**Product**
A six-axis collaborative welding robot arm, sold complete with a MIG torch.

**Who needs it, and why**
- Small fabrication shops order it from our catalogue. They weld short runs of frames and boxes and can't find enough welders.
- A welder works beside it and teaches a seam by leading the torch by hand.

**Goals and targets**
- Payload 10 kg at the tool flange, torch included. Reach 1,400 mm from the shoulder axis to the last axis.
- Repeatability ±0.05 mm.
- At full reach it swings between seams at 2 m/s or more.
- Every joint turns at least 140° each way.
- Turning the last joint changes the torch's angle but leaves the wire tip in place.
- After a stop or a power cut, the arm holds its full load where it is.
- It stops on contact with a person, to ISO/TS 15066.

**Limits**
- At most 50 kg with the torch, so two people can mount it.
- It stands on a pedestal top 200 mm square.
- It runs on 48 V DC at 500 W.
- IP54, among spatter and grinding dust. Spatter mustn't reach the arm's cables, and no cable may catch on the work.
- Welding current must stay out of the arm.

**Must fit**
- Tools to ISO 9409-1-50-4-M6.
- A bought gas-cooled gooseneck torch, 350 A, with a body 32 mm across.

**Making and cost**
- 500 a year, at a middle price.
- We are a machine builder with a turning and milling shop and a small assembly bench.
- We make no gears or motors. Tooling that pays only in the tens of thousands is out.

---

## What 10 kg at full stretch asks

I number the axes J1 (base) to J6 (tool). The links are 675 and 611 mm, and J6 lies 114 mm beyond J4, which makes the 1,400 mm. The flange's face lies 113 mm out from J5's axis, along J6, so its centre can stretch √(114² + 113²) = 160 mm past J4, or 1,446 mm from J2. That is the worst case.

- **Shoulder:** the load asks 10 × 9.81 × 1.446 = 142 N m. I estimate the arm's own weight at 137 more, so 279 N m.
- **Elbow:** 10 × 9.81 × 0.771 = 76 N m, and about 44 for the arm, so 120 N m.
- **J4:** 10 × 9.81 × 0.16 = 16 N m, plus a few for the wrist.

The shoulder decides the design, and whatever J2 lifts must be light.

## Choices that shape the arm

| Choice | Taken | Alternative | Why it loses |
|---|---|---|---|
| Axes | J2, J3, J4 parallel, each drive in its own housing | Compact wrist, driven by shafts through the forearm | Three nested transmissions about 600 mm long, and few parts repeat |
| J2 reducer | Strain wave, size 32, 281 N m average | Size 25; planetary | Size 25 bears 140 N m; one arcminute of planetary play is 0.42 mm at the flange |
| J2 ratio | 160:1 | 100:1 | The motor would need 281 / (100 × 0.8) = 3.5 N m, and a rotor 37 mm long where 26 does |
| Cables | Through the hollow axes | Outside the arm | Spatter and snagging |
| Seams | Spigot in socket, radial screws | Bolted outer flanges | M5 heads outside a 124 mm housing make it 141 mm or more |
| Upper arm | One casting | Tube with bonded ends | Two more joints in the most loaded link |

The forearm's centre line runs 130 mm beside the upper arm's, so the two tubes pass each other. Wrist 1 does lie nearly in line with the upper arm, so the elbow stops at 160°. The other joints have 175°.

## One joint in three sizes

| | J1, J2 | J3 | J4 to J6 |
|---|---|---|---|
| Housing, mm | 124 × 164 | 112 × 148 | 80 × 116.5 |
| Reducer | size 32, 160:1 | size 25, 100:1 | size 17, 100:1 |
| Motor, continuous | 2.5 N m | 1.9 N m | 0.54 N m |
| Rated / peak at the joint | 281 / 410 N m | 140 / 200 | 42 / 70 |
| Speed | 120°/s | 180°/s | 180°/s |
| Brake at the joint | 400 N m | 180 | 60 |

With a fifth lost in the gear, J2's motor gives 2.5 × 160 × 0.8 = 320 N m, so the gear sets the 281. J3's gives 152 against 140. In the wrists the motor is the limit. J2's peak takes 410 / (160 × 0.8 × 0.11 N m/A) = 29 A, and its drive board gives 30 A.

J1 to J3 share most of what lies behind the motor: plate, carrier, boards and bearings. The rotor is hollow. A tube fixed to the output runs back through it and carries the second encoder ring, so each joint reads both motor and output.

The reducer's long cup takes much of the length. I win some back by placing the front bearing's boss half inside the winding and half in the dished back of the wave generator. The motor barrel fills the housing's bore but for 0.1 mm of heat paste, so heat goes straight into the casting.

## Links and seams

The upper arm is about 91 mm across at its waist, and its wall falls from 8.5 to 5.5 mm toward the elbow. Even with J2's whole peak at the thinnest section, stress is 410,000 / 31,000 mm³ = 13 MPa. Stiffness matters more than strength.

The large seams have 16 M5 screws on a 111 mm spigot. At peak, bending puts 4 × 410 / (16 × 0.111) = 0.9 kN on the worst one. A rubber ring covers the screws and seals on the next link's face.

The base is 164 mm across, with four M8 bolts on a 146 mm circle, set in pockets so that they need no wider flange.

## Keeping the wire tip still and the current out

A cranked bracket holds the torch so that its wire crosses the J6 axis 490 mm from the flange, with about 15 mm of wire out of the nozzle. Two dowels place the saddle on the bracket, and a pin places the torch in the saddle, so a replaced torch returns to the same point.

A 7 mm phenolic disc and four bushes insulate the bracket. Flange pin and bracket pin stand in separate blind holes of the disc, so neither pin bridges it.

## Pieces, materials and processes

| Piece | Material | Process, and what it asks |
|---|---|---|
| Base, upper arm, forearm | A356 | Sand-cast over one core; ends machined |
| Housings | A356 | Gravity die-cast over a sand core; 500 to 1,500 of a size carry the mould |
| Torch bracket | A356 | Investment-cast; foot and lap milled |
| Caps | PC-ABS | Injection-moulded, 1° draft |
| Seam rings | NBR | Pressed in a mould |
| Output flanges | C45 (J1, J2), 7075-T6 | Turned, drilled |
| Rotor shafts | 42CrMo4 | Turned, flats milled, journals ground |
| Output tubes | 304 | Drawn tube, ends turned |
| Barrels, plates, carriers, tool flange | 6061-T6 | Turned, milled, drilled |
| Clamp saddle and cap | 6061-T6 | Milled from flat bar |
| Base cover | Galvanised steel | Laser-cut |

Reducers, motors, brakes, bearings, seals, connectors and torch are bought, and so are the scanners and the hose's boom, which stand apart from the arm. The reducers come in a flangeless case made to our outline.

## Cables and the stop

A power cable and a bus cable run from board to board in seven sections. They lie straight at mid-travel and twist along each axis, so they need no slip rings. The large tubes have a 14 mm bore and the wrists' 9 mm.

A separate 48 V stop rail feeds brakes, gate drivers and logic. Opening it takes the torque away and closes every brake, whatever the software does. The motor rail's minus is the only return; if it breaks, the joints beyond lose their supply and brake.

## Assembly and service

Each drive is built on the bench, slid into its housing from the cap's end and screwed from the front. The arm then grows from the base outward: a pin clocks each seam, the radial screws draw it home and the ring rolls over them. The cables' upstream plugs go in next, then the caps, and the torch with its bracket comes last.

For service, three screws free a cap. The drive board comes off without moving the encoder reader, so the joint keeps its zero. With the drive out on the bench, and its carrier and output encoder ring off, six screws part motor from reducer.

## Check against the brief

| Target | Verdict |
|---|---|
| 10 kg payload | Not shown at J2, even with its centre at the flange: 279 of 281 N m rests on my estimate of the arm's weight. Met at J3: 120 of 140. Just missed at J2 at full reach with the torch on and the rest of the 10 kg at the flange |
| Reach 1,400 mm | Met: 675 + 611 + 114 |
| ±0.05 mm | To be tested |
| 2 m/s swing | Met sideways with nobody in reach: 2.09 rad/s × 1.4 m = 2.9 m/s. Just missed where J2 lifts a full load from level: of 500 W the gear passes on 400, and 400 / 279 × 1.4 m = 2.0 m/s, from which the losses in motor and boards still come off; the control box needs an energy store for such lifts, not designed yet. Beside a person it must go slower: two safety laser scanners, supplied with the arm, see to that from opposite corners of the pedestal, as one alone is blind behind the column. Their range has still to be worked out from the arm's reach with the torch, the measured time it takes to slow down, and a person's walking speed |
| 140° each way | Met: 160° at the elbow, 175° elsewhere, though on a tall pedestal the elbow meets the column when J2 is at about 160° |
| Wire tip stays put | Met with about 15 mm of wire out |
| Holds after a stop | Met at rest: brakes hold 400 N m against 279, 180 against 120, and 60 against about 20 in the wrist. Not shown for a load on its way down: J2's brake has 400 − 279 = 121 N m left to stop it, and how far it runs on must be worked out |
| ISO/TS 15066; hand guiding | Missed at the bare wire: its 1.2 mm end has 1.1 mm², and the standard's limit for a lasting press, 3 N/mm² at most, allows about 3 N, too little to feel by motor current. It must be drawn back or shielded near people. The rest is to be tested |
| 50 kg | Met as drawn: specified at 42 kg with torch and bracket, which leaves 8 kg for J2's larger gear and housing |
| 200 mm pedestal | Met: 164 mm foot; the connector reaches 92.5 mm from the axis, toward a corner |
| 48 V, 500 W | To be tested: 10.4 A × 48 V = 499 W running. Peaks of 26 A take 1,248 W, and the energy store must cover what exceeds 500 W |
| IP54 | To be tested; caps and seam rings must also be tried under spatter, which IP54 doesn't cover |
| Cables protected | Met for the arm's own cables, which run inside; missed for the torch's hose pack, which hangs outside and can catch. We supply a boom with a spring balancer to hold it above the work; its slack has still to be tried over the wrist's whole travel |
| Welding current kept out | Insulated; to be tested |
| ISO flange, 32 mm torch | Met: four M6 on a 50 mm circle, 31.5 mm centring bore, 6 mm pin; clamp bored to 32 mm |
| Middle price | Not costed; the scanners and the boom count toward it, and so do the caps' moulds, which must pay at 500 to 1,500 a year |

**Weak spots**
- J2 has 2 N m to spare. A 10 kg tool whose centre lies more than 20 mm further out exceeds the gear's average limit, and a full load held level all day will shorten its life. The torch sits far enough out that, with 8 kg more at the flange, it already does this at full reach. A larger gear would make the shoulder wider and heavier, but J2 must have one, size 40; its housing and weight have to be worked out.
- J2 at rated torque and full speed gives 281 × 2.09 = 588 W, so the controller caps the power drawn and, without the energy store, lifts a full load more slowly.
- Contact is felt from motor current and the two encoders, not from torque sensors. That saves cost, but gear friction blurs it. Contact forces must be measured along the arm, and a joint that stops too late for ISO/TS 15066 needs a torque sensor at its output, which adds cost and length.
- Travel limits are in the controller; there are no hard stops, so a fault there can wind a joint's cables until they tear. Each joint needs a mechanical stop, or safety-rated limits that close its brake.
- The castings need T6 heat treatment, which we must buy in.
- The gear maker must confirm ratings and case.

## Not yet drawn: a stronger shoulder

The model that follows still has the size 32 gear in J2, and it leaves out scanners and boom. J2's gear, the travel stops, the energy store, the brakes' run-on, the wire's shield, the scanners' range and the contact measurements hold up its release; the boom need only be tried and ready at delivery.

design.py (build123d, millimetres) builds the pieces and their assembly, and ends with product, the parts list, where each made piece names the folder of its shop programs. Its other words: bodies: what moves as one, the first standing still; joins: how the copies of a body hold; joints: a tree, each at 0 in the pose drawn; couples: gears, screws, belts and cables; cables: drawn only; order: each copy with the way it comes from, and how far; show: about six seconds of the product at work; stands: false if it is held, hung or bolted down; mounted: what a wall, door or bench holds; yearly: how many are made in a year; spec: the ratings, loads, sizes and flows of such a product; drives: what moves each axis; tools: tool points with their payload. Part 1 of 3:

FILE: design.py
"""Six-axis collaborative welding arm, 10 kg payload, 1400 mm reach, with a gooseneck MIG torch on a cranked bracket."""

import functools
import math
from collections import defaultdict, namedtuple
from types import SimpleNamespace as Sizes

from build123d import *


# ---------------------------------------------------------------- links and pose
BASE_HEIGHT = 100  # mounting face to the middle of the J1 seam
UPPER_ARM, FOREARM = 675, 611  # J2 to J3, J3 to J4
FOREARM_OFFSET = 50  # J3 seam to the forearm's centre line
# Joint angles as it stands, from the zero pose: arm straight up, J2 along +y.
POSE = dict(J1=21, J2=58, J3=-102.4, J4=-8, J5=-97, J6=3)
TRAVEL = dict(J1=175, J2=175, J3=160, J4=175, J5=175, J6=175)  # each way from zero

# ---------------------------------------------------------------- fits and standard sizes
SLIP, SEAM_PLAY, GLUE, PASTE, BEARING_GRIP, BEARING_PLAY, PRESS, RUBBER_GRIP = 0.04, 0.06, 0.05, 0.2, 0.01, 0.01, 0.02, 0.3  # on the diameter
LEAD_IN, EDGE_BREAK = 0.5, 0.3  # chamfers: where a part goes in, and where a hand meets a cut edge
DOWEL_FLOAT = 1  # of the reducer's dowel along its slot
SEAM_GAP = 0.5  # between a socket's end and the face that turns over it
SEAM_DRAW = 0.1  # a spigot's threads lie so much further out than the countersinks, whose cones draw it onto the socket's floor
RING_THICK, RING_STRETCH = 1.5, 0.8  # a ring has its fitted outside and its free bore, so much under the groove's radius
WIPER_L, WIPER_T, WIPER_SQUEEZE = 1.0, 0.5, 0.2  # the ring's thin lip, at 45 degrees to the face that turns
GASKET, GASKET_SQUEEZE, GASKET_W = 2.0, 0.65, 3.1
CAP_DRAFT, CAP_WALL, CAP_PROUD = 1.0, 2.6, 0.2
CAP_SPIGOT, CAP_SPIGOT_EDGE, CAP_PLAY = 3.2, 0.3, 0.2  # the lip on a housing's rim that stands in its cap: height, lead-in, and play a side
BADGE_RISE = 0.8
V_RING_GRIP = 1.0  # the least that a V-ring is stretched a side, and that its lip is bent back
PILOT, MOTOR_PILOT, PLATE_PILOT = 3, 2, 2.5  # depth of the spigots that centre output flange, motor barrel and bearing plate
PLATE_PLAY = 0.06  # of that plate's spigot in the stator's bore, on the diameter; both are turned
BARREL_FLOOR, RUN_GAP = 3, 1  # between reducer and winding; between what turns and what stands
WINDING_GAP = 1.5  # between end turns and bearing plate
BRAKE_HUB = 0.5  # stands out of the brake, for the rotor's magnet ring to back it
FLAT = 0.5  # depth of the flats that drive wave generator, brake hub and magnet ring
SNAP_RING, SNAP_WIDTH, SNAP_GROOVE, SNAP_LAND = 1.2, 1.5, 1.3, 1.1  # thickness and width of the ring; its groove; the shaft beyond it
RING_HUB, RING_GAP, SET_SCREW = 4.5, 0.5, (2.5, 4)  # of the two magnet rings
CARRIER, CARRIER_RELIEF, CARRIER_WINDOW, STEADY_Z, STEADY_W = 3.5, 0.5, 10, 1.3, 4
BOARD = 1.6
PITCH = {2.5: 0.45, 3: 0.5, 4: 0.7, 5: 0.8, 6: 1.0, 8: 1.25, 12: 1.0, 20: 1.5}
CLEARANCE = {2.5: 2.9, 3: 3.4, 4: 4.5, 5: 5.5, 6: 6.6, 8: 9}
HEAD = {2.5: 4.5, 3: 5.5, 4: 7, 5: 8.5, 6: 10, 8: 13}  # ISO 4762
COUNTERBORE = {2.5: 5, 3: 6, 4: 8, 5: 9.5, 6: 11, 8: 15}
KEY = {2.5: 2, 3: 2.5, 4: 3, 5: 4, 6: 5, 8: 6}
SUNK_HEAD, SUNK_BELOW = 2, 0.2  # DIN 7991 head over thread; its depth under a round face
PILLAR_ANGLES, READER_ANGLES, BRAKE_SCREW_ANGLES = (60, 180, 300), (37, 157, 277), (30, 150, 270)
MOTOR_LEAD_ANGLE, BRAKE_LEAD_ANGLE = 120, 240
PILLAR, CAP_PILLAR, CAP_PILLAR_L = dict(flats=8, stud=10, thread=8), dict(flats=5.5, stud=6, thread=5), 7
BUTTON_HEAD, BUTTON_SUNK, STANDOFF_D = (5.7, 1.65), 1.7, 4.2  # ISO 7380 M3, and its counterbore; a self-clinching M3 stand-off
CARRIER_DOWEL, CARRIER_DOWEL_IN = 4, 6.5  # and how deep it stands in the motor barrel
# Nonius sensors: pole width, and distance from the master track to the nonius track inside it. Each reads 16, 32 or 64 pole pairs.
NONIUS = {"iC-MU": (1.28, 3.6), "iC-MU150": (1.5, 3.6), "iC-MU200": (2.0, 4.0)}
# The two cables of the harness lie side by side. Their plugs: the way out from a joint's axis, and how far they toe in toward the branch.
SIDE, AXIS_PLUG_ANGLE, BRANCH_TOE = dict(power=-1, bus=1), dict(power=200, bus=234), 15
BUS_D, BRAKE_LEAD_D, SENSOR_LEAD_D = 2.6, 1.5, 1  # those of the harness count over their sleeves
BUSH_WALL, BUSH_DEPTH, BUSH_FLANGE = 0.6, 6, 0.5  # the bush in each output tube's mouth
MOUNT_FOOT, MOUNT_ARM, MOUNT_W, MOUNT_T, TIE_AT, TIE_W, TIE_T = 16, 20, 6.5, 2, 16, 3.6, 1  # the tie mounts in the two links, and their ties
# Socket and plug, mated: length along the cable, width, thickness.
XT30, NANO_FIT, MR30, MR60 = (20, 10, 5.2), (18, 5.9, 6.5), (13, 11, 5), (22, 19.3, 8.2)
BUS_PLUG, BRAKE_PLUG, SENSOR_PLUG, SOCKET_PLUG = (8, 8.3, 4.2), (7, 5.8, 4.2), (6, 4, 3), (9.6, 17.9, 4.8)
# Their pins and pegs in the board: across, back from the cable's exit, hole.
XT30_PINS = ((-2.5, 17.7, 1.9), (2.5, 17.7, 1.9))
NANO_FIT_PINS = ((-1.25, 17, 1.2), (1.25, 17, 1.2), (-1.25, 9.82, 1.7), (1.25, 9.82, 1.7))
MR30_PINS, MR60_PINS = ((3.5, 0, 1.9), (0, 0, 1.9), (-3.5, 0, 1.9)), ((6, 0, 3.5), (0, 0, 3.5), (-6, 0, 3.5))
HEADER = (3.4, 5.2)

# ---------------------------------------------------------------- what lies behind the reducer: two sizes
LARGE = Sizes(
    name="Large", plate_d=101, stator_d=85, stator_bore=63, end_turn=4, rotor_d=62, rotor_bore=32, rotor_holes=(6, 7, 22), collar_d=36, collar_w=1.5, pilot_d=86, boss_wall=2,
    bearing="6805", bearing_bore=25, bearing_d=37, bearing_w=7, inner_ring_d=28.8, shoulder_d=28, keeper_bore=33.5, web_bore=31, web=1.5, spring=1.3,
    seal=(25, 32, 4), nose_d=23, brake_seat_d=24, groove=0.5, shaft_bore=19.5, tube_d=18, tube_bore=14, tube_seat_d=17, v_ring=(25, 33, 6),
    plate=3.5, plate_boss_d=43, tie=4, tie_r=46.5, carrier_pillar_r=46, pillar_r=44.5, pillar_shift=10, lead_r=35.5, lead_slot=8, plug_r=39,
    brake_d=64, brake_h=14, brake_screw=3, brake_screw_r=27.5, brake_screw_l=16, brake_g=290,
    encoder_d=56, output_ring_d=34, tracks=(("iC-MU", 64), ("iC-MU150", 32)), reader_d=57, reader_hole=18, reader_screw_r=32, header_r=21,
    steady="6703", steady_bore=17, steady_d=23, carrier_flat=34,
    pillar=27, board_d=98, board_gap=3, board_flat=34, board_hole=24, bridge_r=28.5, gap_pad=(6, 36, 2.5), plug_y=13, lane=2, axis_reach=14.5,
    phase_d=5.5, amps=30, power_plug=XT30, power_pins=XT30_PINS, motor_plug=MR60, motor_pins=MR60_PINS, motor_piece="Large motor plug")
SMALL = Sizes(
    name="Small", plate_d=68, stator_d=50, stator_bore=30.6, end_turn=2.5, rotor_d=30, rotor_bore=20, rotor_holes=None, collar_d=23, collar_w=1, pilot_d=54, boss_wall=1.5,
    bearing="6803", bearing_bore=17, bearing_d=26, bearing_w=5, inner_ring_d=19.9, shoulder_d=19.5, keeper_bore=23.5, web_bore=21.5, web=1, spring=1,
    seal=(17, 23, 3), nose_d=16, brake_seat_d=16, groove=0.35, shaft_bore=13.3, tube_d=12.5, tube_bore=9, tube_seat_d=11.5, v_ring=(18, 24, 4.5),
    plate=2.5, plate_boss_d=29.5, tie=3, tie_r=30, carrier_pillar_r=30, pillar_r=30, pillar_shift=13, lead_r=22.5, lead_slot=6, plug_r=27.5,
    brake_d=41, brake_h=10, brake_screw=2.5, brake_screw_r=17, brake_screw_l=12, brake_g=80,
    encoder_d=45, output_ring_d=29, tracks=(("iC-MU200", 32), ("iC-MU", 32)), reader_d=47, reader_hole=13.5, reader_screw_r=26, header_r=16.5,
    steady="6701", steady_bore=12, steady_d=18, carrier_flat=24.5,
    pillar=23, board_d=68, board_gap=2.5, board_flat=21, board_hole=15, bridge_r=20.5, gap_pad=(3.5, 25, 2), plug_y=12, lane=1.6, axis_reach=10.5,
    phase_d=3, amps=8, power_plug=NANO_FIT, power_pins=NANO_FIT_PINS, motor_plug=MR30, motor_pins=MR30_PINS, motor_piece="Motor plug")


def joint_sizes(**given):
    """One size of joint. z runs from the middle of the seam at its output to its cap, and the branch points along +x."""
    j = Sizes(**given)
    k = j.kit
    j.r = j.d / 2
    j.lip_r = j.r - RING_THICK
    j.barrel_d = j.bore - PASTE
    j.face_z = j.ring / 2 + SEAM_GAP
    j.gear_z = j.face_z + j.front_wall
    j.cup_end_z = j.gear_z + j.roller_w + j.cup_l
    j.pilot_z = j.cup_end_z + RUN_GAP
    j.barrel_z = j.pilot_z + MOTOR_PILOT
    j.gear_l = j.barrel_z - j.gear_z
    j.floor_z = j.pilot_z + BARREL_FLOOR
    j.stator_z = j.floor_z + RUN_GAP
    j.rotor_z = j.stator_z + k.end_turn
    # The front bearing and its seal take no length of their own: their boss lies half in the winding, half in the hollow back of the wave generator.
    j.collar_z = j.rotor_z - k.collar_w
    j.boss_top_z = j.collar_z - RUN_GAP
    j.front_bearing_z = j.boss_top_z - k.bearing_w
    j.spring_z = j.front_bearing_z - k.spring
    j.web_z = j.spring_z - k.web
    j.seal_z = j.web_z - k.seal[2]
    j.nose_end_z = j.seal_z - RUN_GAP
    j.wave_z = j.nose_end_z - j.wave_w
    j.hub_z = j.wave_z + SNAP_LAND + SNAP_RING
    j.boss_z = j.wave_z - 1.5
    j.stack = j.stator_l - 2 * k.end_turn
    j.plate_z = j.stator_z + j.stator_l + WINDING_GAP + PLATE_PILOT
    j.brake_z = j.plate_z + k.plate
    j.rear_bearing_z = j.brake_z - k.bearing_w
    j.brake_hub_z = j.brake_z + SNAP_RING + SNAP_LAND
    j.encoder_z = j.brake_z + k.brake_h + BRAKE_HUB
    j.carrier_z = j.brake_z + k.pillar
    j.reader_z = j.carrier_z - BOARD
    j.tube_end_z = j.carrier_z + STEADY_Z + STEADY_W
    j.board_z = j.carrier_z + CARRIER + k.board_gap
    j.cap_seat_z = j.board_z + BOARD + CAP_PILLAR_L
    return j


# The gears are long-cup high-torque sets, the cup half as long as it is wide or more. Their ring gears, 110, 85 and 60 across, come with the crossed-roller
# bearing in a case without a flange, which is screwed to the housing from the front. Limits of average torque, repeated peak and momentary torque:
# 281, 484 and 892 N m in size 32; 140, 204 and 369 in size 25; 51, 70 and 143 in size 17.
# rated: the gear's limit of average torque in J1 to J3, the motor's continuous torque times the ratio, less a fifth, in the wrists.
# peak: within the gear's repeated peak, and what the board's current gives. Each brake holds 1.4 times its load at full reach, and slips
# at half of the gear's momentary limit.
# motor_nm: continuous; in J1 to J3 a shear of 16 kPa on the rotor's skin, which a shut, uncooled motor bears.
MOTOR_KT = 0.11  # N m per ampere of phase peak: 43 V between the lines at 3200 rpm
# Outside first; from "bore" on the sizes are inside
SHOULDER = joint_sizes(
    name="Shoulder", kit=LARGE, d=124, length=164, branch_z=90, branch_x=72, ring=13, blend=3, rim_z=136.5, rim_slope=18.5, cap_edge=4,
    badge=((-34, 104), (-50, 99), (-66, 95), (-62, 66), (-60, 70), (-50, 88)),
    bore=114, branch_bore=104, socket_d=111, seam_screw=(5, 12, 16), front_wall=8, front_screw=(5, 12, 12), front_screw_r=50.5, dowel=4,
    seal=(75, 85, 7), flange_screw=(8, 25, 8), flange_screw_r=29, flange_bore=30, flange_pilot=40, flange_top=4.3, flange_alloy=False, power_d=4.5,
    gear=32, ratio=160, gear_d=112, case_wall=10, roller_w=15, race_d=92, spline_d=82, cup_l=41, wave_w=13, gear_g=(1950, 800, 450),
    stator_l=34, motor_nm=2.5, motor_g=(630, 400), tie_l=50, brake="Large", brake_nm=2.5, rated=281, peak=410, speed=120)
ELBOW = joint_sizes(
    name="Elbow", kit=LARGE, d=112, length=148, branch_z=80, branch_x=66, ring=11, blend=4, rim_z=123, rim_slope=17.5, cap_edge=4,
    badge=((-31, 94), (-45, 89), (-60, 86), (-56, 60), (-54, 63), (-45, 79)),
    bore=102, branch_bore=93, socket_d=100, seam_screw=(4, 12, 12), front_wall=7, front_screw=(4, 12, 12), front_screw_r=45, dowel=4,
    seal=(65, 75, 5), flange_screw=(6, 20, 8), flange_screw_r=25.5, flange_bore=30, flange_pilot=36, flange_top=3.5, flange_alloy=True, power_d=4,
    gear=25, ratio=100, gear_d=100, case_wall=3, roller_w=14, race_d=76, spline_d=66, cup_l=34, wave_w=11, gear_g=(1020, 500, 180),
    stator_l=28, motor_nm=1.9, motor_g=(510, 310), tie_l=45, brake="Elbow", brake_nm=1.8, rated=140, peak=200, speed=180)
WRIST = joint_sizes(
    name="Wrist", kit=SMALL, d=80, length=116.5, branch_z=63, branch_x=51, ring=8, blend=6.5, rim_z=92.5, rim_slope=16, cap_edge=3,
    badge=((-19, 76), (-31, 72), (-44, 69), (-40, 51), (-38, 54), (-31, 65)),
    bore=71, branch_bore=64, socket_d=70, seam_screw=(3, 10, 8), front_wall=6, front_screw=(3, 10, 6), front_screw_r=31, dowel=3,
    seal=(45, 52, 4), flange_screw=(4, 16, 6), flange_screw_r=16.5, flange_bore=18, flange_pilot=23, flange_top=2.6, flange_alloy=True, power_d=3.3,
    gear=17, ratio=100, gear_d=69, case_wall=2.5, roller_w=10, race_d=50, spline_d=45, cup_l=24, wave_w=8, gear_g=(445, 175, 60),
    stator_l=18, motor_nm=0.54, motor_g=(135, 35), tie_l=35, brake="Small", brake_nm=0.6, rated=42, peak=70, speed=180)

# ---------------------------------------------------------------- base
BASE_D, BASE_RIM, BASE_RIM_EDGE, BASE_WAIST = 164, 28, 0.5, (66.6, 63)
BASE_BOLT_R, BASE_BOLT, BASE_BOLT_ANGLES = 73, 8, (0, 90, 180, 270)
BASE_BOLT_SEAT, BASE_BOLT_SPOT = 1, 17  # spot face in the cast pocket, for an ISO 7089 washer
BASE_BORE = (100, 92)  # at the foot and under the socket
POCKET = ((50, 10.5), (90, 53))  # radius and half width of a bolt pocket's flank
POCKET_BACK_R, POCKET_DRAFT = 64, 1.5
COVER_D, COVER_T, COVER_RECESS, COVER_SCREW_R = 131, 2, 7, 60
INLET_ANGLE, INLET_Z, INLET_FACE, INLET_SPOT = 45, 22, 74.5, 33  # the spot face lies under the flare all round
INLET_FLANGE, INLET_SEAL, INLET_GROOVE = 29, (21, 2), (2.8, 1.5)  # the socket's flange, its O-ring, and that ring's groove: width, depth
INLET_THREAD, INLET_TAPPED, INLET_DEPTH = 20, 15, 32  # M20 x 1.5

# ---------------------------------------------------------------- upper arm and forearm
UPPER_SPAN = UPPER_ARM - SHOULDER.branch_x - ELBOW.branch_x  # from seam to seam
UPPER_WAIST = ((57.5, 20), (53, 37), (49, 70), (47, 120), (46.3, 190), (46, 270), (45.8, 350), (45.5, 420), (46.3, 468), (50, 497), (54, 517))
UPPER_WALL = (9, 5)  # falls with the bending moment, from the shoulder to the elbow
CENTRE_SEAT, END_RELIEF = 2.5, 0.5  # at each end of the upper arm: the 60 degree seat for the lathe's centre, and the relief round it
FORE_R, FORE_WALL = 38.5, 4
FORE_SPAN = FOREARM - WRIST.branch_x
FORE_SPIGOT_BORE = 50
# Sections of the bend: (x, z) in the crook, (x, z) on the back, half width, wall.
FORE_BEND = (((56, -5.5), (-56, -5.5), 56, 9.5), ((56, -7), (-55.3, -18), 55.3, 9), ((56.3, -8.5), (-51.5, -34), 53.5, 8),
             ((57, -9.8), (-43, -51), 50.5, 7.5), ((58.2, -10.7), (-30, -66), 47.5, 7), ((60.2, -11.2), (-12, -78), 44.5, 6.5),
             ((63.5, -11.5), (10, -85.5), 42, 6), ((68.5, -11.5), (33, -88), 40, 5.5), ((76, -11.5), (57, -88.5), 39, 5), ((87, -11.5), (80, -88.5), 38.6, 4.5))
# Sections of the tube behind it: x, radius, wall.
FORE_TUBE = (*[(x, FORE_R, FORE_WALL) for x in (105, 135, 180, 240, 310, 380, 440, 490, 520)], (542, 39.1, 9),
             (FORE_SPAN - WRIST.face_z, WRIST.r - 0.5, WRIST.r - 0.5 - FORE_SPIGOT_BORE / 2))

# ---------------------------------------------------------------- tool flange, ISO 9409-1-50-4-M6
TOOL_D, TOOL_BODY, TOOL_FACE = 79, 44, 50
TOOL_LINE_Z, TOOL_LINE_W, TOOL_LINE_DEPTH, TOOL_LINE_EDGE = 38, 1, 0.5, 0.2  # the seam line behind the front edge, as a groove with broken edges
ISO_FACE_D, ISO_CIRCLE_R, ISO_CENTRE_D, ISO_CENTRE_DEPTH, ISO_PIN, ISO_SCREW = 63, 25, 31.5, 6, 6, 6
TOOL_ROOM = 33
TOOL_BOARD_D, TOOL_SCREW_R, TOOL_SPACER = 58, 22, 3
BUTTON_ANGLE, TOOL_PORT_Z, TOOL_PORT_FACE = 42, 19, 38
TOOL_SOCKET_ANGLE = 240
PORT_THREAD, PORT_SPOT = 12, 16  # M12 x 1, the panel thread of both button and M8 socket

# ---------------------------------------------------------------- bracket, clamp and torch; x toward the torch, z off the flange
FOOT_D, FOOT_H, FOOT_BLEND = 66, 23, 4
DISC_D, DISC_T, DISC_RECESS, DISC_SPIGOT = 62, 7, 5, 4  # the insulating disc, sunk in the foot
BUSH_D, BUSH_L, BUSH_COLLAR, FOOT_POCKET = 8, 10, 2, 12  # the insulating bushes of the foot's screws
PASSAGE, PIN_L, PIN_OUT = 8, 10, 3.5  # through disc and foot; the pins of flange and foot, and how far they stand into the disc
BLIND_POCKET = 6  # depth of the two pockets between the foot's screws
WEB = 20
CRANK_ANGLE, CRANK_WIDTH, CRANK_START = 32, 30, (11, FOOT_H)
SLOT_WIDTH, SLOT_FROM, SLOT_TO, SLOT_DEPTH = 17, 33, 130, 8
CLAMP_AT, TORCH_TILT = (178, 180), 13
NECK_HALF, LAP_HALF, LAP_TOP, LAP_END, LAP_TIP = 16, 20, -31, -74, 9  # along and across the torch, from the clamp's middle
LAP_KNEE, LUG, LUG_ROOT = -52, 12, 10
LAP_SCREWS, LAP_RELIEF = ((-42, -12), (-42, 12), (-65, 0)), (4, 2)
LAP_PINS, LAP_PIN, TORCH_PIN, TORCH_PIN_OUT = ((-53, -12), (-53, 12)), (5, 12), (4, 10), 3  # these fix the tool point
CLAMP_L, CLAMP_HALF, CLAMP_TOP, CLAMP_FLAT, CLAMP_SIDE, CLAMP_GAP = 52, 26, 25, 10, 9, 1.5
CLAMP_SCREW_Y, CLAMP_SCREW_Z, CLAMP_SEAT = 20, 11, 8
TORCH_D, TORCH_REAR, TORCH_NUT_D, TORCH_NUT_L = 32, 78, 48, 42
NECK_D, NECK_STRAIGHT, NECK_BEND, NECK_R, NECK_END = 18, 190, 36, 30, 51
SLEEVE_D, SLEEVE_L, NOZZLE_L, NOZZLE_TIP_D = 20, 57, 44, 15

# ================================================================ features
Drill = namedtuple("Drill", "d depth tap tap_depth cbore cbore_depth sink reamed through", defaults=(0, 0, 0, 0, 0, False, False))


def blind_thread(size, depth):
    return Drill(round(size - PITCH[size], 2), depth + 2.5 * PITCH[size], size, depth)


def through_thread(size, depth):
    return Drill(round(size - PITCH[size], 2), depth, size, depth, through=True)


def screw_hole(size, depth, head_depth=0):
    return Drill(CLEARANCE[size], depth, cbore=COUNTERBORE[size] if head_depth else 0, cbore_depth=head_depth, through=True)


def half_section(points):
    """A face in the XZ plane through (radius, z) corners; a third number chamfers that corner."""
    return Face(Wire.make_polygon([(r, 0, z) for r, z in chamfered(points)]))


def chamfered(points):
    corners = []
    for before, (r, z, *size), after in zip([points[-1], *points], points, [*points[1:], points[0]]):
        for other in (before, after) if size else ():
            share = size[0] / math.hypot(other[0] - r, other[1] - z)
            corners.append((r + (other[0] - r) * share, z + (other[1] - z) * share))
        if not size:
            corners.append((r, z))
    return corners


class Turned(BasePartObject):
    """A revolve about z of (radius, z) corners."""

    def __init__(self, points, mode=Mode.ADD):
        super().__init__(Solid.revolve(half_section(points), 360, Axis.Z), mode=mode)


class Drilled(BasePartObject):
    """A hole from z = 0 downward, with its thread, counterbore or countersink, and the drill's point."""

    def __init__(self, hole, above=0.5):
        r, end = hole.d / 2, -hole.depth - hole.through * 0.5
        if hole.cbore:
            wall = [(hole.cbore / 2, above), (hole.cbore / 2, -hole.cbore_depth), (r, -hole.cbore_depth), (r, end)]
        elif hole.sink:
            above = 1.02  # the cone nicks the groove's shoulder
            wall = [(hole.sink / 2 + above, above), (r, r - hole.sink / 2), (r, end)]
        elif hole.tap and not hole.through:
            wall = [(hole.tap / 2, above), (hole.tap / 2, -hole.tap_depth), (r, -hole.tap_depth), (r, end)]
        else:
            wall = [((hole.tap or hole.d) / 2, above), ((hole.tap or hole.d) / 2, end)]
        point = end if hole.through else end - r * math.tan(math.radians(31))
        super().__init__(Solid.revolve(half_section([(0, above), *wall, (0, point)]), 360, Axis.Z), mode=Mode.SUBTRACT)


def drill(holes):
    """Cuts each (places, hole) of a piece's hole table."""
    for places, hole in holes:
        with Locations(*places):
            Drilled(hole)


def ring_of(inner_d, outer_d, z0, z1):
    return [(inner_d / 2, z0), (outer_d / 2, z0), (outer_d / 2, z1), (inner_d / 2, z1)]


def spaced(count):
    return [(n + 0.5) * 360 / count for n in range(count)]


def on_top(r, z, angles):
    return [Rot(0, 0, a) * Pos(r, 0, z) for a in angles]


def underneath(r, z, angles):
    return [place * Rot(180, 0, 0) for place in on_top(r, z, angles)]


def radially(r, z, angles):
    return [place * Rot(0, 90, 0) for place in on_top(r, z, angles)]


def tan(degrees):
    return math.tan(math.radians(degrees))


# ---------------------------------------------------------------- the seam: a spigot in a socket, radial screws under a rubber ring
def socket_lip(j):
    """From the outside of the groove over the lip to the socket's floor; z = 0 in the middle of the ring."""
    return [(j.lip_r, -j.ring / 2), (j.lip_r, j.ring / 2, 0.3), (j.socket_d / 2, j.ring / 2, LEAD_IN), (j.socket_d / 2, -j.ring / 2)]


def seam_sink(j):
    return SUNK_HEAD * j.seam_screw[0] + 2 * SUNK_BELOW


def seam_screw_z(j):
    """Toward the lip's root, which leaves metal between the countersinks and its end."""
    return seam_sink(j) / 2 + 0.5 - j.ring / 2


def socket_holes(j, at=Location()):
    size, _, count = j.seam_screw
    hole = Drill(CLEARANCE[size], j.lip_r - j.socket_d / 2, sink=seam_sink(j), through=True)
    return [at * place for place in radially(j.lip_r, seam_screw_z(j), spaced(count))], hole


def notch_sizes(j):
    """Width and floor of the notch in a lip. It takes the spigot's pin, so the seam closes in one position only."""
    return j.dowel + SLIP, -j.dowel / 2 - 0.3


def socket_notch(j):
    width, floor = notch_sizes(j)
    with BuildPart() as notch:
        with Locations((j.socket_d / 2 - 1, 0, floor)):
            Box(j.r - j.socket_d / 2, width, j.ring, align=(Align.MIN, Align.CENTER, Align.MIN))
    return notch.part


def spigot_r(j):
    return (j.socket_d - SEAM_PLAY) / 2


def dowel_l(j):
    return {3: 8, 4: 10}[j.dowel]


def seam_pin_r(j):
    """Where the pin's inner end lies."""
    return j.lip_r - 0.5 - dowel_l(j)


def spigot_holes(j, at=Location(), bore=0):
    """The screws' threads, and the pin's hole."""
    size, length, count = j.seam_screw
    reach = spigot_r(j) - (j.lip_r - SUNK_BELOW - length)
    hole = through_thread(size, spigot_r(j) - bore / 2 + 1) if bore else blind_thread(size, round(reach + 2 * PITCH[size], 1))
    return [([at * place for place in radially(spigot_r(j), seam_screw_z(j) + SEAM_DRAW, spaced(count))], hole),
            ([at * place for place in radially(spigot_r(j), 0, [0])], Drill(j.dowel, round(spigot_r(j) - seam_pin_r(j) + 0.5, 1), reamed=True))]


def ring_profile(j):
    inner, tip = j.lip_r - RING_STRETCH, j.face_z + WIPER_SQUEEZE
    root, back = tip - WIPER_L, j.r - WIPER_T
    return [(inner, -j.ring / 2), (j.r, -j.ring / 2, 0.3), (j.r, root), (j.r - WIPER_L, tip), (back - WIPER_L, tip), (back, root), (inner, root)]


def make_seam_ring(j):
    """Hides the seam's screws; its lip lies on the other link, and wipes it where the seam turns."""
    with BuildPart() as ring:
        Turned(ring_profile(j))
    return ring.part


# ================================================================ joint housing, cap and gasket
def branch_frame(j):
    return Pos(j.branch_x, 0, j.branch_z) * Rot(0, 90, 0)


def rim_frame(j, lift=0.0):
    return Pos(0, 0, j.rim_z) * Rot(0, -j.rim_slope, 0) * Pos(0, 0, lift)


def housing_skin(j, z0, z1, x1):
    """Barrel and branch, blended, with the raised shield on the back. Its flanks are drawn from behind and its top edge from the side, so none overhangs."""
    tip, upper, corner, *lower = j.badge
    flank = [(math.sqrt((j.r + BADGE_RISE / 2) ** 2 - x * x), z) for x, z in (*lower, tip)]
    with BuildPart() as shield:
        with BuildSketch(Plane.YZ):
            with BuildLine():
                edge = Spline(*[(-y, z) for y, z in flank[::-1]], *flank)
                Polyline(edge @ 1, (0, j.length), edge @ 0)
            make_face()
        extrude(amount=j.d, dir=(-1, 0, 0))
        with BuildSketch(Plane.XZ):
            with BuildLine():
                ThreePointArc(tip, upper, corner)
                Polyline(corner, (corner[0], 0), (tip[0], 0), tip)
            make_face()
        extrude(amount=j.d, both=True, mode=Mode.INTERSECT)
        Turned(ring_of(j.d - 3, j.d + 2 * BADGE_RISE, 0, j.length), mode=Mode.INTERSECT)
    with BuildPart() as skin:
        with BuildSketch(Plane.XY.offset(z0)):
            Circle(j.r)
        extrude(amount=z1 - z0)
        with BuildSketch(Plane.YZ):
            with Locations((0, j.branch_z)):
                Circle(j.r - 0.5)
        extrude(amount=x1)
        fillet(skin.edges().filter_by(GeomType.BSPLINE), j.blend)
        add(shield.part)
    return skin.part


def housing_front(j):
    """The machined front wall: seal pocket, shoulder, and the reducer's seat."""
    seal_r = j.seal[1] / 2
    return [(seal_r + LEAD_IN, j.face_z), (seal_r, j.face_z + LEAD_IN), (seal_r, j.face_z + j.seal[2]), (seal_r - 1.5, j.face_z + j.seal[2]), (seal_r - 1.5, j.gear_z),
            (j.gear_d / 2, j.gear_z), (j.gear_d / 2, j.gear_z + 8), (j.bore / 2, j.gear_z + 10)]


def front_head_depth(j):
    return round(0.62 * j.front_screw[0], 1)


def housing_holes(j):
    size, _, count = j.front_screw
    return [(underneath(j.front_screw_r, j.face_z, spaced(count)), screw_hole(size, j.front_wall, front_head_depth(j))),
            socket_holes(j, branch_frame(j))]


def dowel_slot(j):
    """Length between centres, and width. The seat centres the reducer, so its dowel lies in a radial slot and only clocks it"""
    return DOWEL_FLOAT, j.dowel + SLIP


def cap_low_z(j):
    """Where the cap's draft starts, below the rim."""
    return j.rim_z - j.r * tan(j.rim_slope) - 5


def cap_spigot_oval(j):
    """Centre and half axes, on the slanted rim, of the lip that fills the cap's mouth."""
    sin, cos = math.sin(math.radians(j.rim_slope)), math.cos(math.radians(j.rim_slope))
    room = lambda side: j.r + CAP_PROUD - CAP_WALL - CAP_PLAY - (j.rim_z + side * j.r * sin / cos + CAP_SPIGOT - cap_low_z(j)) * tan(CAP_DRAFT)
    back, front = (CAP_SPIGOT * sin - room(-1)) / cos, ((GASKET - GASKET_SQUEEZE) * sin + room(1)) / cos
    return (front + back) / 2, (front - back) / 2, room(0)


def cap_spigot(j):
    """Takes a knock on the cap straight into the casting"""
    centre, *half_axes = cap_spigot_oval(j)
    with BuildPart() as lip:
        with BuildSketch(Plane(rim_frame(j) * Pos(centre, 0, 0))):
            Ellipse(*half_axes)
        extrude(amount=CAP_SPIGOT)
        chamfer(lip.faces().sort_by(Axis.Z)[-1].edges(), CAP_SPIGOT_EDGE)
    return lip.part


def make_housing(j):
    with BuildPart() as housing:
        add(housing_skin(j, j.face_z, j.length + 20, j.branch_x + j.ring))
        split(bisect_by=Plane(rim_frame(j)), keep=Keep.BOTTOM)
        chamfer(housing.faces().sort_by(Axis.Z)[0].edges(), EDGE_BREAK)
        add(cap_spigot(j))
        Turned([(0, 0), (j.seal[1] / 2 + LEAD_IN, 0), *housing_front(j), (j.bore / 2, j.length + 20), (0, j.length + 20)], mode=Mode.SUBTRACT)
        with Locations(branch_frame(j)):
            outside = [(0, 2 * j.ring), (j.r + 3, 2 * j.ring), (j.r + 3, -j.ring / 2)]
            Turned([*outside, *socket_lip(j), (j.branch_bore / 2, -j.ring / 2), (j.branch_bore / 2, -j.branch_x), (0, -j.branch_x)], mode=Mode.SUBTRACT)
            add(socket_notch(j), mode=Mode.SUBTRACT)
        drill(housing_holes(j))
        with BuildSketch(Plane.XY.offset(j.face_z)):
            with Locations((j.front_screw_r, 0)):
                SlotCenterToCenter(*dowel_slot(j))
        extrude(amount=j.front_wall, mode=Mode.SUBTRACT)
    return housing.part


def cap_drum(j, inset):
    """The cap's outside, or with an inset its inside, run on below the rim."""
    low = cap_low_z(j)
    with BuildPart() as drum:
        with BuildSketch(Plane.XY.offset(low)):
            Circle(j.r + CAP_PROUD - inset)
        extrude(amount=j.length - inset - low, taper=CAP_DRAFT)
        fillet(drum.edges().sort_by(Axis.Z)[-1], max(j.cap_edge - inset, 1))
    return drum.part


def cap_floor_z(j):
    return j.cap_seat_z + 2


def cap_boss(j):
    """Lies flat on a pillar. Its hole has more play than the spigot, so the pillars only hold the cap down."""
    return [(0, j.cap_seat_z), (4.8, j.cap_seat_z), (4.9, j.length - 1), (0, j.length - 1)]


def cap_pocket(j):
    return [(0, j.cap_seat_z), (1.85, j.cap_seat_z), (1.9, cap_floor_z(j)), (3.2, cap_floor_z(j)), (3.3, j.length + 1), (0, j.length + 1)]


def make_cap(j):
    with BuildPart() as cap:
        add(cap_drum(j, 0))
        add(cap_drum(j, CAP_WALL), mode=Mode.SUBTRACT)
        split(bisect_by=Plane(rim_frame(j, GASKET - GASKET_SQUEEZE)), keep=Keep.TOP)
        with Locations(*on_top(j.kit.pillar_r, 0, PILLAR_ANGLES)):
            Turned(cap_boss(j))
            Turned(cap_pocket(j), mode=Mode.SUBTRACT)
    return cap.part


def gasket_ovals(j):
    """Half axes of the outline and of the opening, which lies round the spigot."""
    _, long_r, short_r = cap_spigot_oval(j)
    return [(long_r + more, short_r + more) for more in (GASKET_W + GLUE, GLUE)]


def make_gasket(j):
    """Closed-cell silicone sponge with an adhesive back"""
    outline, opening = gasket_ovals(j)
    with BuildPart() as gasket:
        with BuildSketch():
            Ellipse(*outline)
            Ellipse(*opening, mode=Mode.SUBTRACT)
        extrude(amount=GASKET)
    return gasket.part


# ================================================================ inside a joint
def flange_profile(j):
    """From the front end of the bore round the outside to its rear end."""
    hub_r, pilot_r, top = j.seal[0] / 2, (j.flange_pilot - SLIP) / 2, j.gear_z + PILOT - 0.5
    return [(j.flange_bore / 2, -j.ring / 2, 1), (spigot_r(j), -j.ring / 2, 0.6), (spigot_r(j), j.flange_top, 0.3), (hub_r, j.flange_top),
            (hub_r, j.gear_z, 0.8), (pilot_r, j.gear_z), (pilot_r, top, LEAD_IN), (j.flange_bore / 2, top, LEAD_IN)]


def flange_head_depth(j):
    return j.flange_screw[0] + 0.3


def flange_holes(j):
    size, _, count = j.flange_screw
    depth = j.gear_z + j.ring / 2
    return [(underneath(j.flange_screw_r, -j.ring / 2, spaced(count)), screw_hole(size, depth, flange_head_depth(j))),
            (underneath(j.flange_screw_r, -j.ring / 2, [0]), Drill(j.dowel + 0.02, depth, reamed=True, through=True)),
            *([([flange_mount(j)], MOUNT_THREAD)] if j is ELBOW else []), *spigot_holes(j)]


def make_output_flange(j):
    with BuildPart() as flange:
        Turned(flange_profile(j))
        drill(flange_holes(j))
    return flange.part


def tube_profile(j):
    k = j.kit
    z0, z1, rear_step = j.gear_z + PILOT, j.tube_end_z, j.encoder_z + RING_HUB + RING_GAP
    seat_r, steady_r = (k.tube_seat_d + PRESS) / 2, (k.steady_bore - BEARING_PLAY) / 2
    return [(k.tube_bore / 2, z0, LEAD_IN), (seat_r, z0, 0.3), (seat_r, j.boss_z), (k.tube_d / 2, j.boss_z), (k.tube_d / 2, rear_step),
            (steady_r, rear_step), (steady_r, z1, 0.3), (k.tube_bore / 2, z1, LEAD_IN)]


def make_output_tube(j):
    """Keeps the cables off the rotor shaft, and brings the output's angle back to the reader board, where a bearing steadies it."""
    with BuildPart() as tube:
        Turned(tube_profile(j))
    return tube.part


def shaft_profile(j):
    k = j.kit
    nose_r, journal_r, seat_r, brake_r = (k.nose_d + PRESS) / 2, (k.bearing_bore + BEARING_GRIP) / 2, (k.rotor_bore - GLUE) / 2, (k.brake_seat_d - SLIP) / 2
    end = j.encoder_z + RING_HUB
    return [(k.shaft_bore / 2, j.wave_z, 0.3), (nose_r, j.wave_z, 0.3), (nose_r, j.nose_end_z), (journal_r, j.nose_end_z, 0.2), (journal_r, j.boss_top_z),
            (k.shoulder_d / 2, j.boss_top_z), (k.shoulder_d / 2, j.collar_z), (k.collar_d / 2, j.collar_z), (k.collar_d / 2, j.rotor_z),
            (seat_r, j.rotor_z), (seat_r, j.rotor_z + j.stack, 0.2), (k.shoulder_d / 2, j.rotor_z + j.stack), (k.shoulder_d / 2, j.rear_bearing_z),
            (journal_r, j.rear_bearing_z), (journal_r, j.brake_hub_z, 0.2), (brake_r, j.brake_hub_z), (brake_r, end, 0.3), (k.shaft_bore / 2, end, 0.3)]


def shaft_grooves(j):
    """(diameter of the seat, z of the groove's front flank) for the snap rings that hold wave generator and rear bearing to their shoulders."""
    return [(j.kit.nose_d, j.hub_z - SNAP_RING), (j.kit.bearing_bore, j.brake_z + SNAP_RING - SNAP_GROOVE)]


def shaft_flats(j):
    """(distance from the axis, z of the shoulder, z of the open end) of the flats for wave generator and brake hub."""
    return [(j.kit.nose_d / 2 - FLAT, j.nose_end_z, j.wave_z), (j.kit.brake_seat_d / 2 - FLAT, j.brake_hub_z, j.encoder_z + RING_HUB)]


def make_rotor_shaft(j):
    with BuildPart() as shaft:
        Turned(shaft_profile(j))
        for d, z in shaft_grooves(j):
            Turned(ring_of(d - 2 * j.kit.groove, d + 1, z, z + SNAP_GROOVE), mode=Mode.SUBTRACT)
        for x, shoulder, end in shaft_flats(j):
            with Locations((x + 1, 0, (shoulder + end) / 2)):
                Box(2, 10, abs(end - shoulder), mode=Mode.SUBTRACT)
    return shaft.part


def barrel_boss(j):
    """The outside of the boss round shaft seal and front bearing."""
    seal_r, bearing_r = (d / 2 + j.kit.boss_wall for d in (j.kit.seal[1], j.kit.bearing_d))
    return [(seal_r, j.seal_z), (seal_r, j.web_z), (bearing_r, j.web_z), (bearing_r, j.pilot_z)]


def winding_room(j):
    """Inner and outer diameter, floor and top of the recess for the front end turns."""
    return j.kit.plate_boss_d, j.kit.stator_d + GLUE - 1.6, j.floor_z, j.boss_top_z


def barrel_profile(j):
    k = j.kit
    pilot_r, stator_r, seat_r, room_r = (k.pilot_d - SLIP) / 2, (k.stator_d + GLUE) / 2, (k.bearing_d + BEARING_PLAY) / 2, winding_room(j)[1] / 2
    return [(k.seal[1] / 2, j.seal_z, 0.4), *barrel_boss(j), (pilot_r, j.pilot_z, 0.3), (pilot_r, j.barrel_z), (j.barrel_d / 2, j.barrel_z, 1), (j.barrel_d / 2, j.plate_z, 1),
            (stator_r, j.plate_z, LEAD_IN), (stator_r, j.rotor_z), (room_r, j.rotor_z), (room_r, j.boss_top_z), (seat_r, j.boss_top_z, 0.3),
            (seat_r, j.spring_z), (k.web_bore / 2, j.spring_z), (k.web_bore / 2, j.web_z), (k.seal[1] / 2, j.web_z)]


def carrier_pillars(k, z):
    """The carrier's own three pillars stand beside those of board and cap, in the barrel's wall. Their corners clear the housing's bore at any angle."""
    return on_top(k.carrier_pillar_r, z, [angle + k.pillar_shift for angle in PILLAR_ANGLES])


def carrier_dowel(k, z):
    return on_top(k.tie_r, z, [PILLAR_ANGLES[0] - k.pillar_shift])


def carrier_dowel_l(k):
    return round(CARRIER_DOWEL_IN + k.plate + k.pillar + CARRIER - 0.5)


def barrel_holes(j):
    k = j.kit
    return [(on_top(k.tie_r, j.plate_z, spaced(6)), screw_hole(k.tie, j.plate_z - j.barrel_z)),
            (carrier_pillars(k, j.plate_z), blind_thread(3, PILLAR["stud"] - k.plate + 1.5)),
            (carrier_dowel(k, j.plate_z), Drill(CARRIER_DOWEL, CARRIER_DOWEL_IN + 0.5, reamed=True))]


def make_motor_barrel(j):
    """Fills the housing's bore but for a film of heat paste, so the motor's heat goes straight to the casting. The front bearing floats in it on a wave spring."""
    with BuildPart() as barrel:
        Turned(barrel_profile(j))
        Turned(ring_of(*winding_room(j)), mode=Mode.SUBTRACT)
        drill(barrel_holes(j))
    return barrel.part


def plate_profile(k):
    """z = 0 on the barrel's end."""
    pilot_r, seat_r, floor = (k.stator_d + GLUE - PLATE_PLAY) / 2, (k.bearing_d + BEARING_PLAY) / 2, k.plate - k.bearing_w
    return [(k.keeper_bore / 2, floor - k.web), (k.plate_boss_d / 2, floor - k.web, 0.3), (k.plate_boss_d / 2, -PLATE_PILOT), (pilot_r, -PLATE_PILOT, 0.4), (pilot_r, 0),
            (k.plate_d / 2, 0, 0.3), (k.plate_d / 2, k.plate, 0.3), (seat_r, k.plate, 0.3), (seat_r, floor), (k.keeper_bore / 2, floor)]


def plate_holes(k):
    return [(on_top(k.tie_r, k.plate, spaced(6)), screw_hole(k.tie, k.plate)), (carrier_pillars(k, k.plate), screw_hole(3, k.plate)),
            (on_top(k.brake_screw_r, k.plate, BRAKE_SCREW_ANGLES), through_thread(k.brake_screw, k.plate + PLATE_PILOT)),
            (carrier_dowel(k, k.plate), screw_hole(CARRIER_DOWEL, k.plate))]


def make_bearing_plate(k):
    """Holds the rotor both ways: the rear bearing lies between its shoulder and the brake. The motor's leads go into its slot from the side, plugs and all."""
    with BuildPart() as plate:
        Turned(plate_profile(k))
        drill(plate_holes(k))
        with BuildSketch():
            with PolarLocations((k.lead_r + k.plate_d / 2) / 2, 1, MOTOR_LEAD_ANGLE):
                SlotCenterToCenter(k.plate_d / 2 - k.lead_r, k.lead_slot)
        extrude(amount=k.bearing_w, both=True, mode=Mode.SUBTRACT)
    return plate.part


CARRIER_FLAT_ANGLES = (0, MOTOR_LEAD_ANGLE, BRAKE_LEAD_ANGLE)


def carrier_profile(k):
    """z = 0 on the pillars."""
    lip_r, seat_r, boss_r, relief_r, top = k.steady_d / 2 - 0.8, (k.steady_d + GLUE) / 2, k.steady_d / 2 + 1.5, k.reader_d / 2 + 0.5, STEADY_Z + STEADY_W
    return [(lip_r, CARRIER_RELIEF), (relief_r, CARRIER_RELIEF), (relief_r, 0), (k.plate_d / 2, 0, 0.3), (k.plate_d / 2, CARRIER, 0.3), (boss_r, CARRIER),
            (boss_r, top, 0.3), (seat_r, top, 0.3), (seat_r, STEADY_Z), (lip_r, STEADY_Z)]


def carrier_holes(k):
    return [(on_top(k.pillar_r, CARRIER, PILLAR_ANGLES), Drill(STANDOFF_D, CARRIER, through=True)), (carrier_pillars(k, CARRIER), screw_hole(3, CARRIER, BUTTON_SUNK)),
            (carrier_dowel(k, CARRIER), Drill(CARRIER_DOWEL + 0.02, CARRIER, reamed=True, through=True)),
            (on_top(k.reader_screw_r, CARRIER, READER_ANGLES), through_thread(2.5, CARRIER)),
            (on_top(k.header_r, CARRIER, [0]), Drill(CARRIER_WINDOW, CARRIER, through=True))]


def make_carrier(k):
    """Holds the output tube's bearing and the reader board true to each other, and leads the bridge's heat down the pillars. Its flats let the cables by.
    The bearing centres it, a dowel clocks it and three screws of its own hold it, so the joint keeps its zero when cap and drive board come off their stand-offs."""
    with BuildPart() as carrier:
        Turned(carrier_profile(k))
        drill(carrier_holes(k))
        with Locations(*on_top(k.carrier_flat, 0, CARRIER_FLAT_ANGLES)):
            Box(k.plate_d, k.plate_d, 4 * CARRIER, align=(Align.MIN, Align.CENTER, Align.CENTER), mode=Mode.SUBTRACT)
    return carrier.part


BOARD_HOLE, READER_HOLE, READER_EAR = 3.2, 2.7, 6


def drive_board_outline(k):
    with BuildSketch() as outline:
        Circle(k.board_d / 2)
        with Locations((k.board_flat, 0)):
            Rectangle(k.board_d, k.board_d, align=(Align.MIN, Align.CENTER), mode=Mode.SUBTRACT)
        Circle(k.board_hole / 2, mode=Mode.SUBTRACT)
    return outline.sketch


def reader_board_outline(k):
    with BuildSketch() as outline:
        Circle(k.reader_d / 2)
        with PolarLocations(k.reader_screw_r / 2, 3, READER_ANGLES[0]):
            SlotCenterToCenter(k.reader_screw_r, READER_EAR)
        fillet(outline.vertices().filter_by(lambda v: abs(math.hypot(v.X, v.Y) - k.reader_d / 2) < 0.01 and min(abs(v.Y), abs(v.X)) > 0.01), 2)
        Circle(k.reader_hole / 2, mode=Mode.SUBTRACT)
    return outline.sketch


def make_board(outline, screws, screw_hole_d, pins=()):
    with BuildPart() as board:
        extrude(outline, BOARD)
        with Locations(*screws):
            Hole(screw_hole_d / 2)
        for spot, size in pins:
            with Locations(spot):
                Hole(size / 2)
    return board.part


def power_pins(k):
    """(place, hole) where the pins of the two power plugs and of the motor plug pass through the drive board."""
    plugs, rows = plug_places(k), dict(branch_power=XT30_PINS, axis_power=k.power_pins, motor=k.motor_pins)
    return {name: [(tuple((plugs[name] * Pos(0, y, -back)).position)[:2], size) for y, back, size in row] for name, row in rows.items()}

def make_drive_board(k):
    return make_board(drive_board_outline(k), on_top(k.pillar_r, 0, PILLAR_ANGLES), BOARD_HOLE, [pin for row in power_pins(k).values() for pin in row])


def make_reader_board(k):
    return make_board(reader_board_outline(k), on_top(k.reader_screw_r, 0, READER_ANGLES), READER_HOLE)


def lying(plug):
    """A plug on top of a board, its cable leaving along +x."""
    return Pos(0, 0, BOARD + plug[2] / 2) * Rot(0, 90, 0)


def plug_places(k):
    """On the drive board, whose underside is z = 0. A plug's origin is where its cable leaves, along its +z."""
    branch = lambda kind, plug: Pos(k.board_flat - 1.5, SIDE[kind] * k.plug_y) * Rot(0, 0, -SIDE[kind] * BRANCH_TOE) * lying(plug)
    axis = lambda kind, plug: Pos(0, -SIDE[kind] * k.lane) * Rot(0, 0, AXIS_PLUG_ANGLE[kind]) * Pos(k.axis_reach, 0) * Rot(0, 0, 180) * lying(plug)
    hanging = lambda plug, angle, across=0: Rot(0, 0, angle) * Pos(k.plug_r, across, -plug[0]) * Rot(180, 0, 0)
    return dict(branch_power=branch("power", XT30), branch_bus=branch("bus", BUS_PLUG), axis_power=axis("power", k.power_plug), axis_bus=axis("bus", BUS_PLUG),
                motor=hanging(k.motor_plug, MOTOR_LEAD_ANGLE), sensor=hanging(SENSOR_PLUG, MOTOR_LEAD_ANGLE, k.motor_plug[1] / 2 + 7),
                brake=hanging(BRAKE_PLUG, BRAKE_LEAD_ANGLE), header=Pos(k.header_r, 0, 0))


# ---------------------------------------------------------------- bought units of a joint
ROLLER = 3  # half the width of a crossed-roller race
CUP_WALL, TIE_THREAD = 0.7, 10


def gear_ring_r(j):
    return j.seal[1] / 2 - 2.5


def gear_threads(j):
    """(places, size, depth) of the reducer's tapped holes: in its fixed ring, and in its output."""
    size, length, count = j.front_screw
    fixed = [(underneath(j.front_screw_r, j.gear_z, spaced(count)), size, length + front_head_depth(j) - j.front_wall + 1),
             (on_top(j.kit.tie_r, j.barrel_z, spaced(6)), j.kit.tie, TIE_THREAD)]
    return fixed, [(underneath(j.flange_screw_r, j.gear_z, spaced(j.flange_screw[2])), j.flange_screw[0], j.roller_w - 2)]


def race(j, play):
    """The inner ring's outside from the front face over the rollers, which run behind the fixed ring's threads."""
    ring_r, race_r, rear_z = gear_ring_r(j) + play, j.race_d / 2 + play, j.gear_z + j.roller_w
    return [(ring_r, j.gear_z), (ring_r, rear_z - 2 * ROLLER - play), (race_r, rear_z - 2 * ROLLER - play), (race_r + ROLLER, rear_z - ROLLER), (race_r, rear_z + play)]


def make_circular_spline(j):
    """The reducer's fixed part: outer ring of the crossed-roller bearing, the case round the cup, and the rigid ring gear."""
    outer_r, room_r, pilot_r = (j.gear_d - 0.02) / 2, j.gear_d / 2 - j.case_wall, j.kit.pilot_d / 2
    rear_z, teeth_z = j.gear_z + j.roller_w + 0.3, j.cup_end_z - j.wave_w - 1
    step = [(pilot_r, j.cup_end_z), (j.spline_d / 2, j.cup_end_z)] if j.kit.pilot_d > j.spline_d else []
    with BuildPart() as ring:
        Turned([(outer_r, j.gear_z, 0.6), (outer_r, j.barrel_z, 0.6), (pilot_r, j.barrel_z, 0.3), *step, (j.spline_d / 2, teeth_z),
                (room_r, teeth_z), (room_r, rear_z), *race(j, 0.3)[::-1]])
        drill([(places, Drill(size, depth, through=True)) for places, size, depth in gear_threads(j)[0]])
        drill([(underneath(j.front_screw_r, j.gear_z, [0]), Drill(j.dowel, dowel_l(j) / 2 - 0.5, through=True))])
    return ring.part


def make_flexspline(j):
    """The reducer's output: inner ring of the crossed-roller bearing with its rollers, the long thin cup on its diaphragm, and the boss for the tube,
    with a shoulder that backs the V-ring."""
    k, cup_r, root_r, rear_z = j.kit, j.spline_d / 2 - 0.2, 0.32 * j.spline_d, j.gear_z + j.roller_w
    (seat_d, ring_d, fitted), floor = k.v_ring, rear_z + 2 * CUP_WALL
    with BuildPart() as cup:
        Turned([(j.flange_pilot / 2, j.gear_z, LEAD_IN), *race(j, 0), (root_r, rear_z), (root_r, floor - CUP_WALL), (cup_r, floor - CUP_WALL),
                (cup_r, j.cup_end_z), (cup_r - CUP_WALL, j.cup_end_z), (cup_r - CUP_WALL, floor),
                (ring_d / 2 - 0.5, floor), (ring_d / 2 - 0.5, j.wave_z - fitted), (seat_d / 2, j.wave_z - fitted), (seat_d / 2, j.boss_z, LEAD_IN), (k.tube_seat_d / 2, j.boss_z, 0.2),
                (k.tube_seat_d / 2, j.gear_z + PILOT), (j.flange_pilot / 2, j.gear_z + PILOT)])
        drill([(places, Drill(size, depth, through=True)) for places, size, depth in gear_threads(j)[1]])
        drill([(underneath(j.flange_screw_r, j.gear_z, [0]), Drill(j.dowel, dowel_l(j) / 2 - 0.5, through=True))])
    return cup.part


def bore_flat(bore_r, z0, z1):
    """The flat in a hub's bore."""
    with BuildPart() as land:
        with Locations((bore_r - FLAT + SLIP / 2, 0, z0)):
            Box(1, 8, z1 - z0, align=(Align.MIN, Align.CENTER, Align.MIN))
    return land.part


def make_wave_generator(j):
    """Dished: its hub stands forward in the cup, and its back clears the barrel's boss. Its snap ring lies in a recess."""
    k, outer_r, cam_z = j.kit, j.spline_d / 2 - 1, j.cup_end_z - j.wave_w
    bore_r, recess_r, face_r = k.nose_d / 2, k.nose_d / 2 + SNAP_WIDTH + 0.5, k.v_ring[1] / 2 + 1.5
    hollow = [(r + 0.6, z - RUN_GAP) for r, z in barrel_boss(j)]
    with BuildPart() as cam:
        Turned([(bore_r, j.hub_z), (recess_r, j.hub_z), (recess_r, j.wave_z), (face_r, j.wave_z), (0.8 * outer_r, cam_z),
                (outer_r, cam_z, 0.4), (outer_r, j.cup_end_z, 0.4), *hollow[::-1], (bore_r, j.nose_end_z, 0.3)])
        add(bore_flat(bore_r, j.hub_z, j.nose_end_z))
    return cam.part


def make_snap_ring(k, shaft_d):
    groove_d = shaft_d - 2 * k.groove
    with BuildPart() as ring:
        Turned(ring_of(groove_d, groove_d + 2 * SNAP_WIDTH, 0, SNAP_RING))
        with Locations((groove_d / 2, 0, 0)):
            Box(4 * SNAP_WIDTH, 2.5, 4 * SNAP_RING, mode=Mode.SUBTRACT)
    return ring.part


def make_stator(j):
    k = j.kit
    with BuildPart() as stator:
        Turned([(k.stator_bore / 2, j.rotor_z), (k.stator_d / 2, j.rotor_z, 0.3), (k.stator_d / 2, j.rotor_z + j.stack), (k.stator_bore / 2, j.rotor_z + j.stack)])
        Turned([(*corner, 1) for corner in ring_of(k.stator_bore + 1, k.stator_d - 2.4, j.stator_z, j.stator_z + j.stator_l)])  # potted end turns
    return stator.part


def make_magnet_rotor(j):
    k = j.kit
    with BuildPart() as rotor:
        Turned([(k.rotor_bore / 2, j.rotor_z, 0.3), *ring_of(k.rotor_bore, k.rotor_d, j.rotor_z, j.rotor_z + j.stack)[1:]])
        if k.rotor_holes:  # they lighten the stack, between its hub and the iron behind the magnets
            count, size, radius = k.rotor_holes
            drill([(on_top(radius, j.rotor_z + j.stack, spaced(count)), Drill(size, j.stack, through=True))])
    return rotor.part


def steady_bearing(k):
    return Sizes(bearing_bore=k.steady_bore, bearing_d=k.steady_d, bearing_w=STEADY_W, inner_ring_d=k.steady_bore + 2)


def ball_track(k, play=0.0):
    return Solid.make_torus(k.inner_ring_d / 2 + 0.5, k.bearing_w / 5 + play, Plane.XY.offset(k.bearing_w / 2))


def make_bearing_inner(k):
    with BuildPart() as ring:
        Turned([(*corner, 0.3) if corner[0] == k.bearing_bore / 2 else corner for corner in ring_of(k.bearing_bore, k.inner_ring_d, 0, k.bearing_w)])
        add(ball_track(k, 0.08), mode=Mode.SUBTRACT)
    return ring.part


def make_bearing_outer(k):
    """With the row of balls, drawn as one ring"""
    with BuildPart() as ring:
        Turned([(*corner, 0.3) if corner[0] == k.bearing_d / 2 else corner for corner in ring_of(k.inner_ring_d + 0.5, k.bearing_d, 0, k.bearing_w)])
        add(ball_track(k))
    return ring.part


def make_wave_spring(k):
    """Drawn flat, a little higher than its gap"""
    with BuildPart() as spring:
        Turned(ring_of(k.web_bore + 0.5, k.bearing_d - 0.6, 0, k.spring + 0.04))
    return spring.part


def make_lip_seal(shaft_d, outer_d, width):
    r, outer = shaft_d / 2, outer_d / 2 + 0.02
    with BuildPart() as seal:
        Turned([(r + 0.5, 0), (outer, 0, 0.3), (outer, width, 0.3), (outer - 1.1, width), (outer - 1.1, 1.1), (r + 1.3, 1.1), (r + 1.1, width - 0.4), (r + 0.4, width - 0.4), (r - 0.15, width - 1)])
    return seal.part


def make_v_ring(k):
    """Stretched on the flexspline's boss, its back against the shoulder; its lip runs on the wave generator's hub, at z = 0, and keeps the grease out of the
    rotor shaft. Shoulder and hub are the standard's fitted width apart; bore and lip are drawn into what they press on."""
    seat_d, outer_d, fitted = k.v_ring
    free_d, root_r, outer, tip = seat_d - 2 * V_RING_GRIP, seat_d / 2 + 1.4, outer_d / 2, V_RING_GRIP
    with BuildPart() as ring:
        Turned([(free_d / 2, -fitted), (outer, -fitted, 0.3), (outer, -2), (root_r, -2), (outer, tip - 0.9), (outer, tip), (outer - 0.6, tip), (free_d / 2, -1.9)])
    return ring.part


def grommet_z(j):
    return 0.5 - j.ring / 2, j.gear_z + PILOT - 0.5


def make_grommet(j):
    """Lines the flange's whole bore. Open, as wide as the tube: it keeps the cables off the metal and lets them slide and turn, and their plugs pass."""
    (z0, z1), bore_r, outer_r = grommet_z(j), j.kit.tube_bore / 2, (j.flange_bore + RUBBER_GRIP) / 2
    with BuildPart() as grommet:
        Turned([(bore_r, z0), (outer_r, z0), (outer_r, z1, LEAD_IN), (bore_r, z1, LEAD_IN)])
        fillet(edges().filter_by(GeomType.CIRCLE).group_by(Axis.Z)[0].sort_by(SortBy.RADIUS)[0], 3)
    return grommet.part
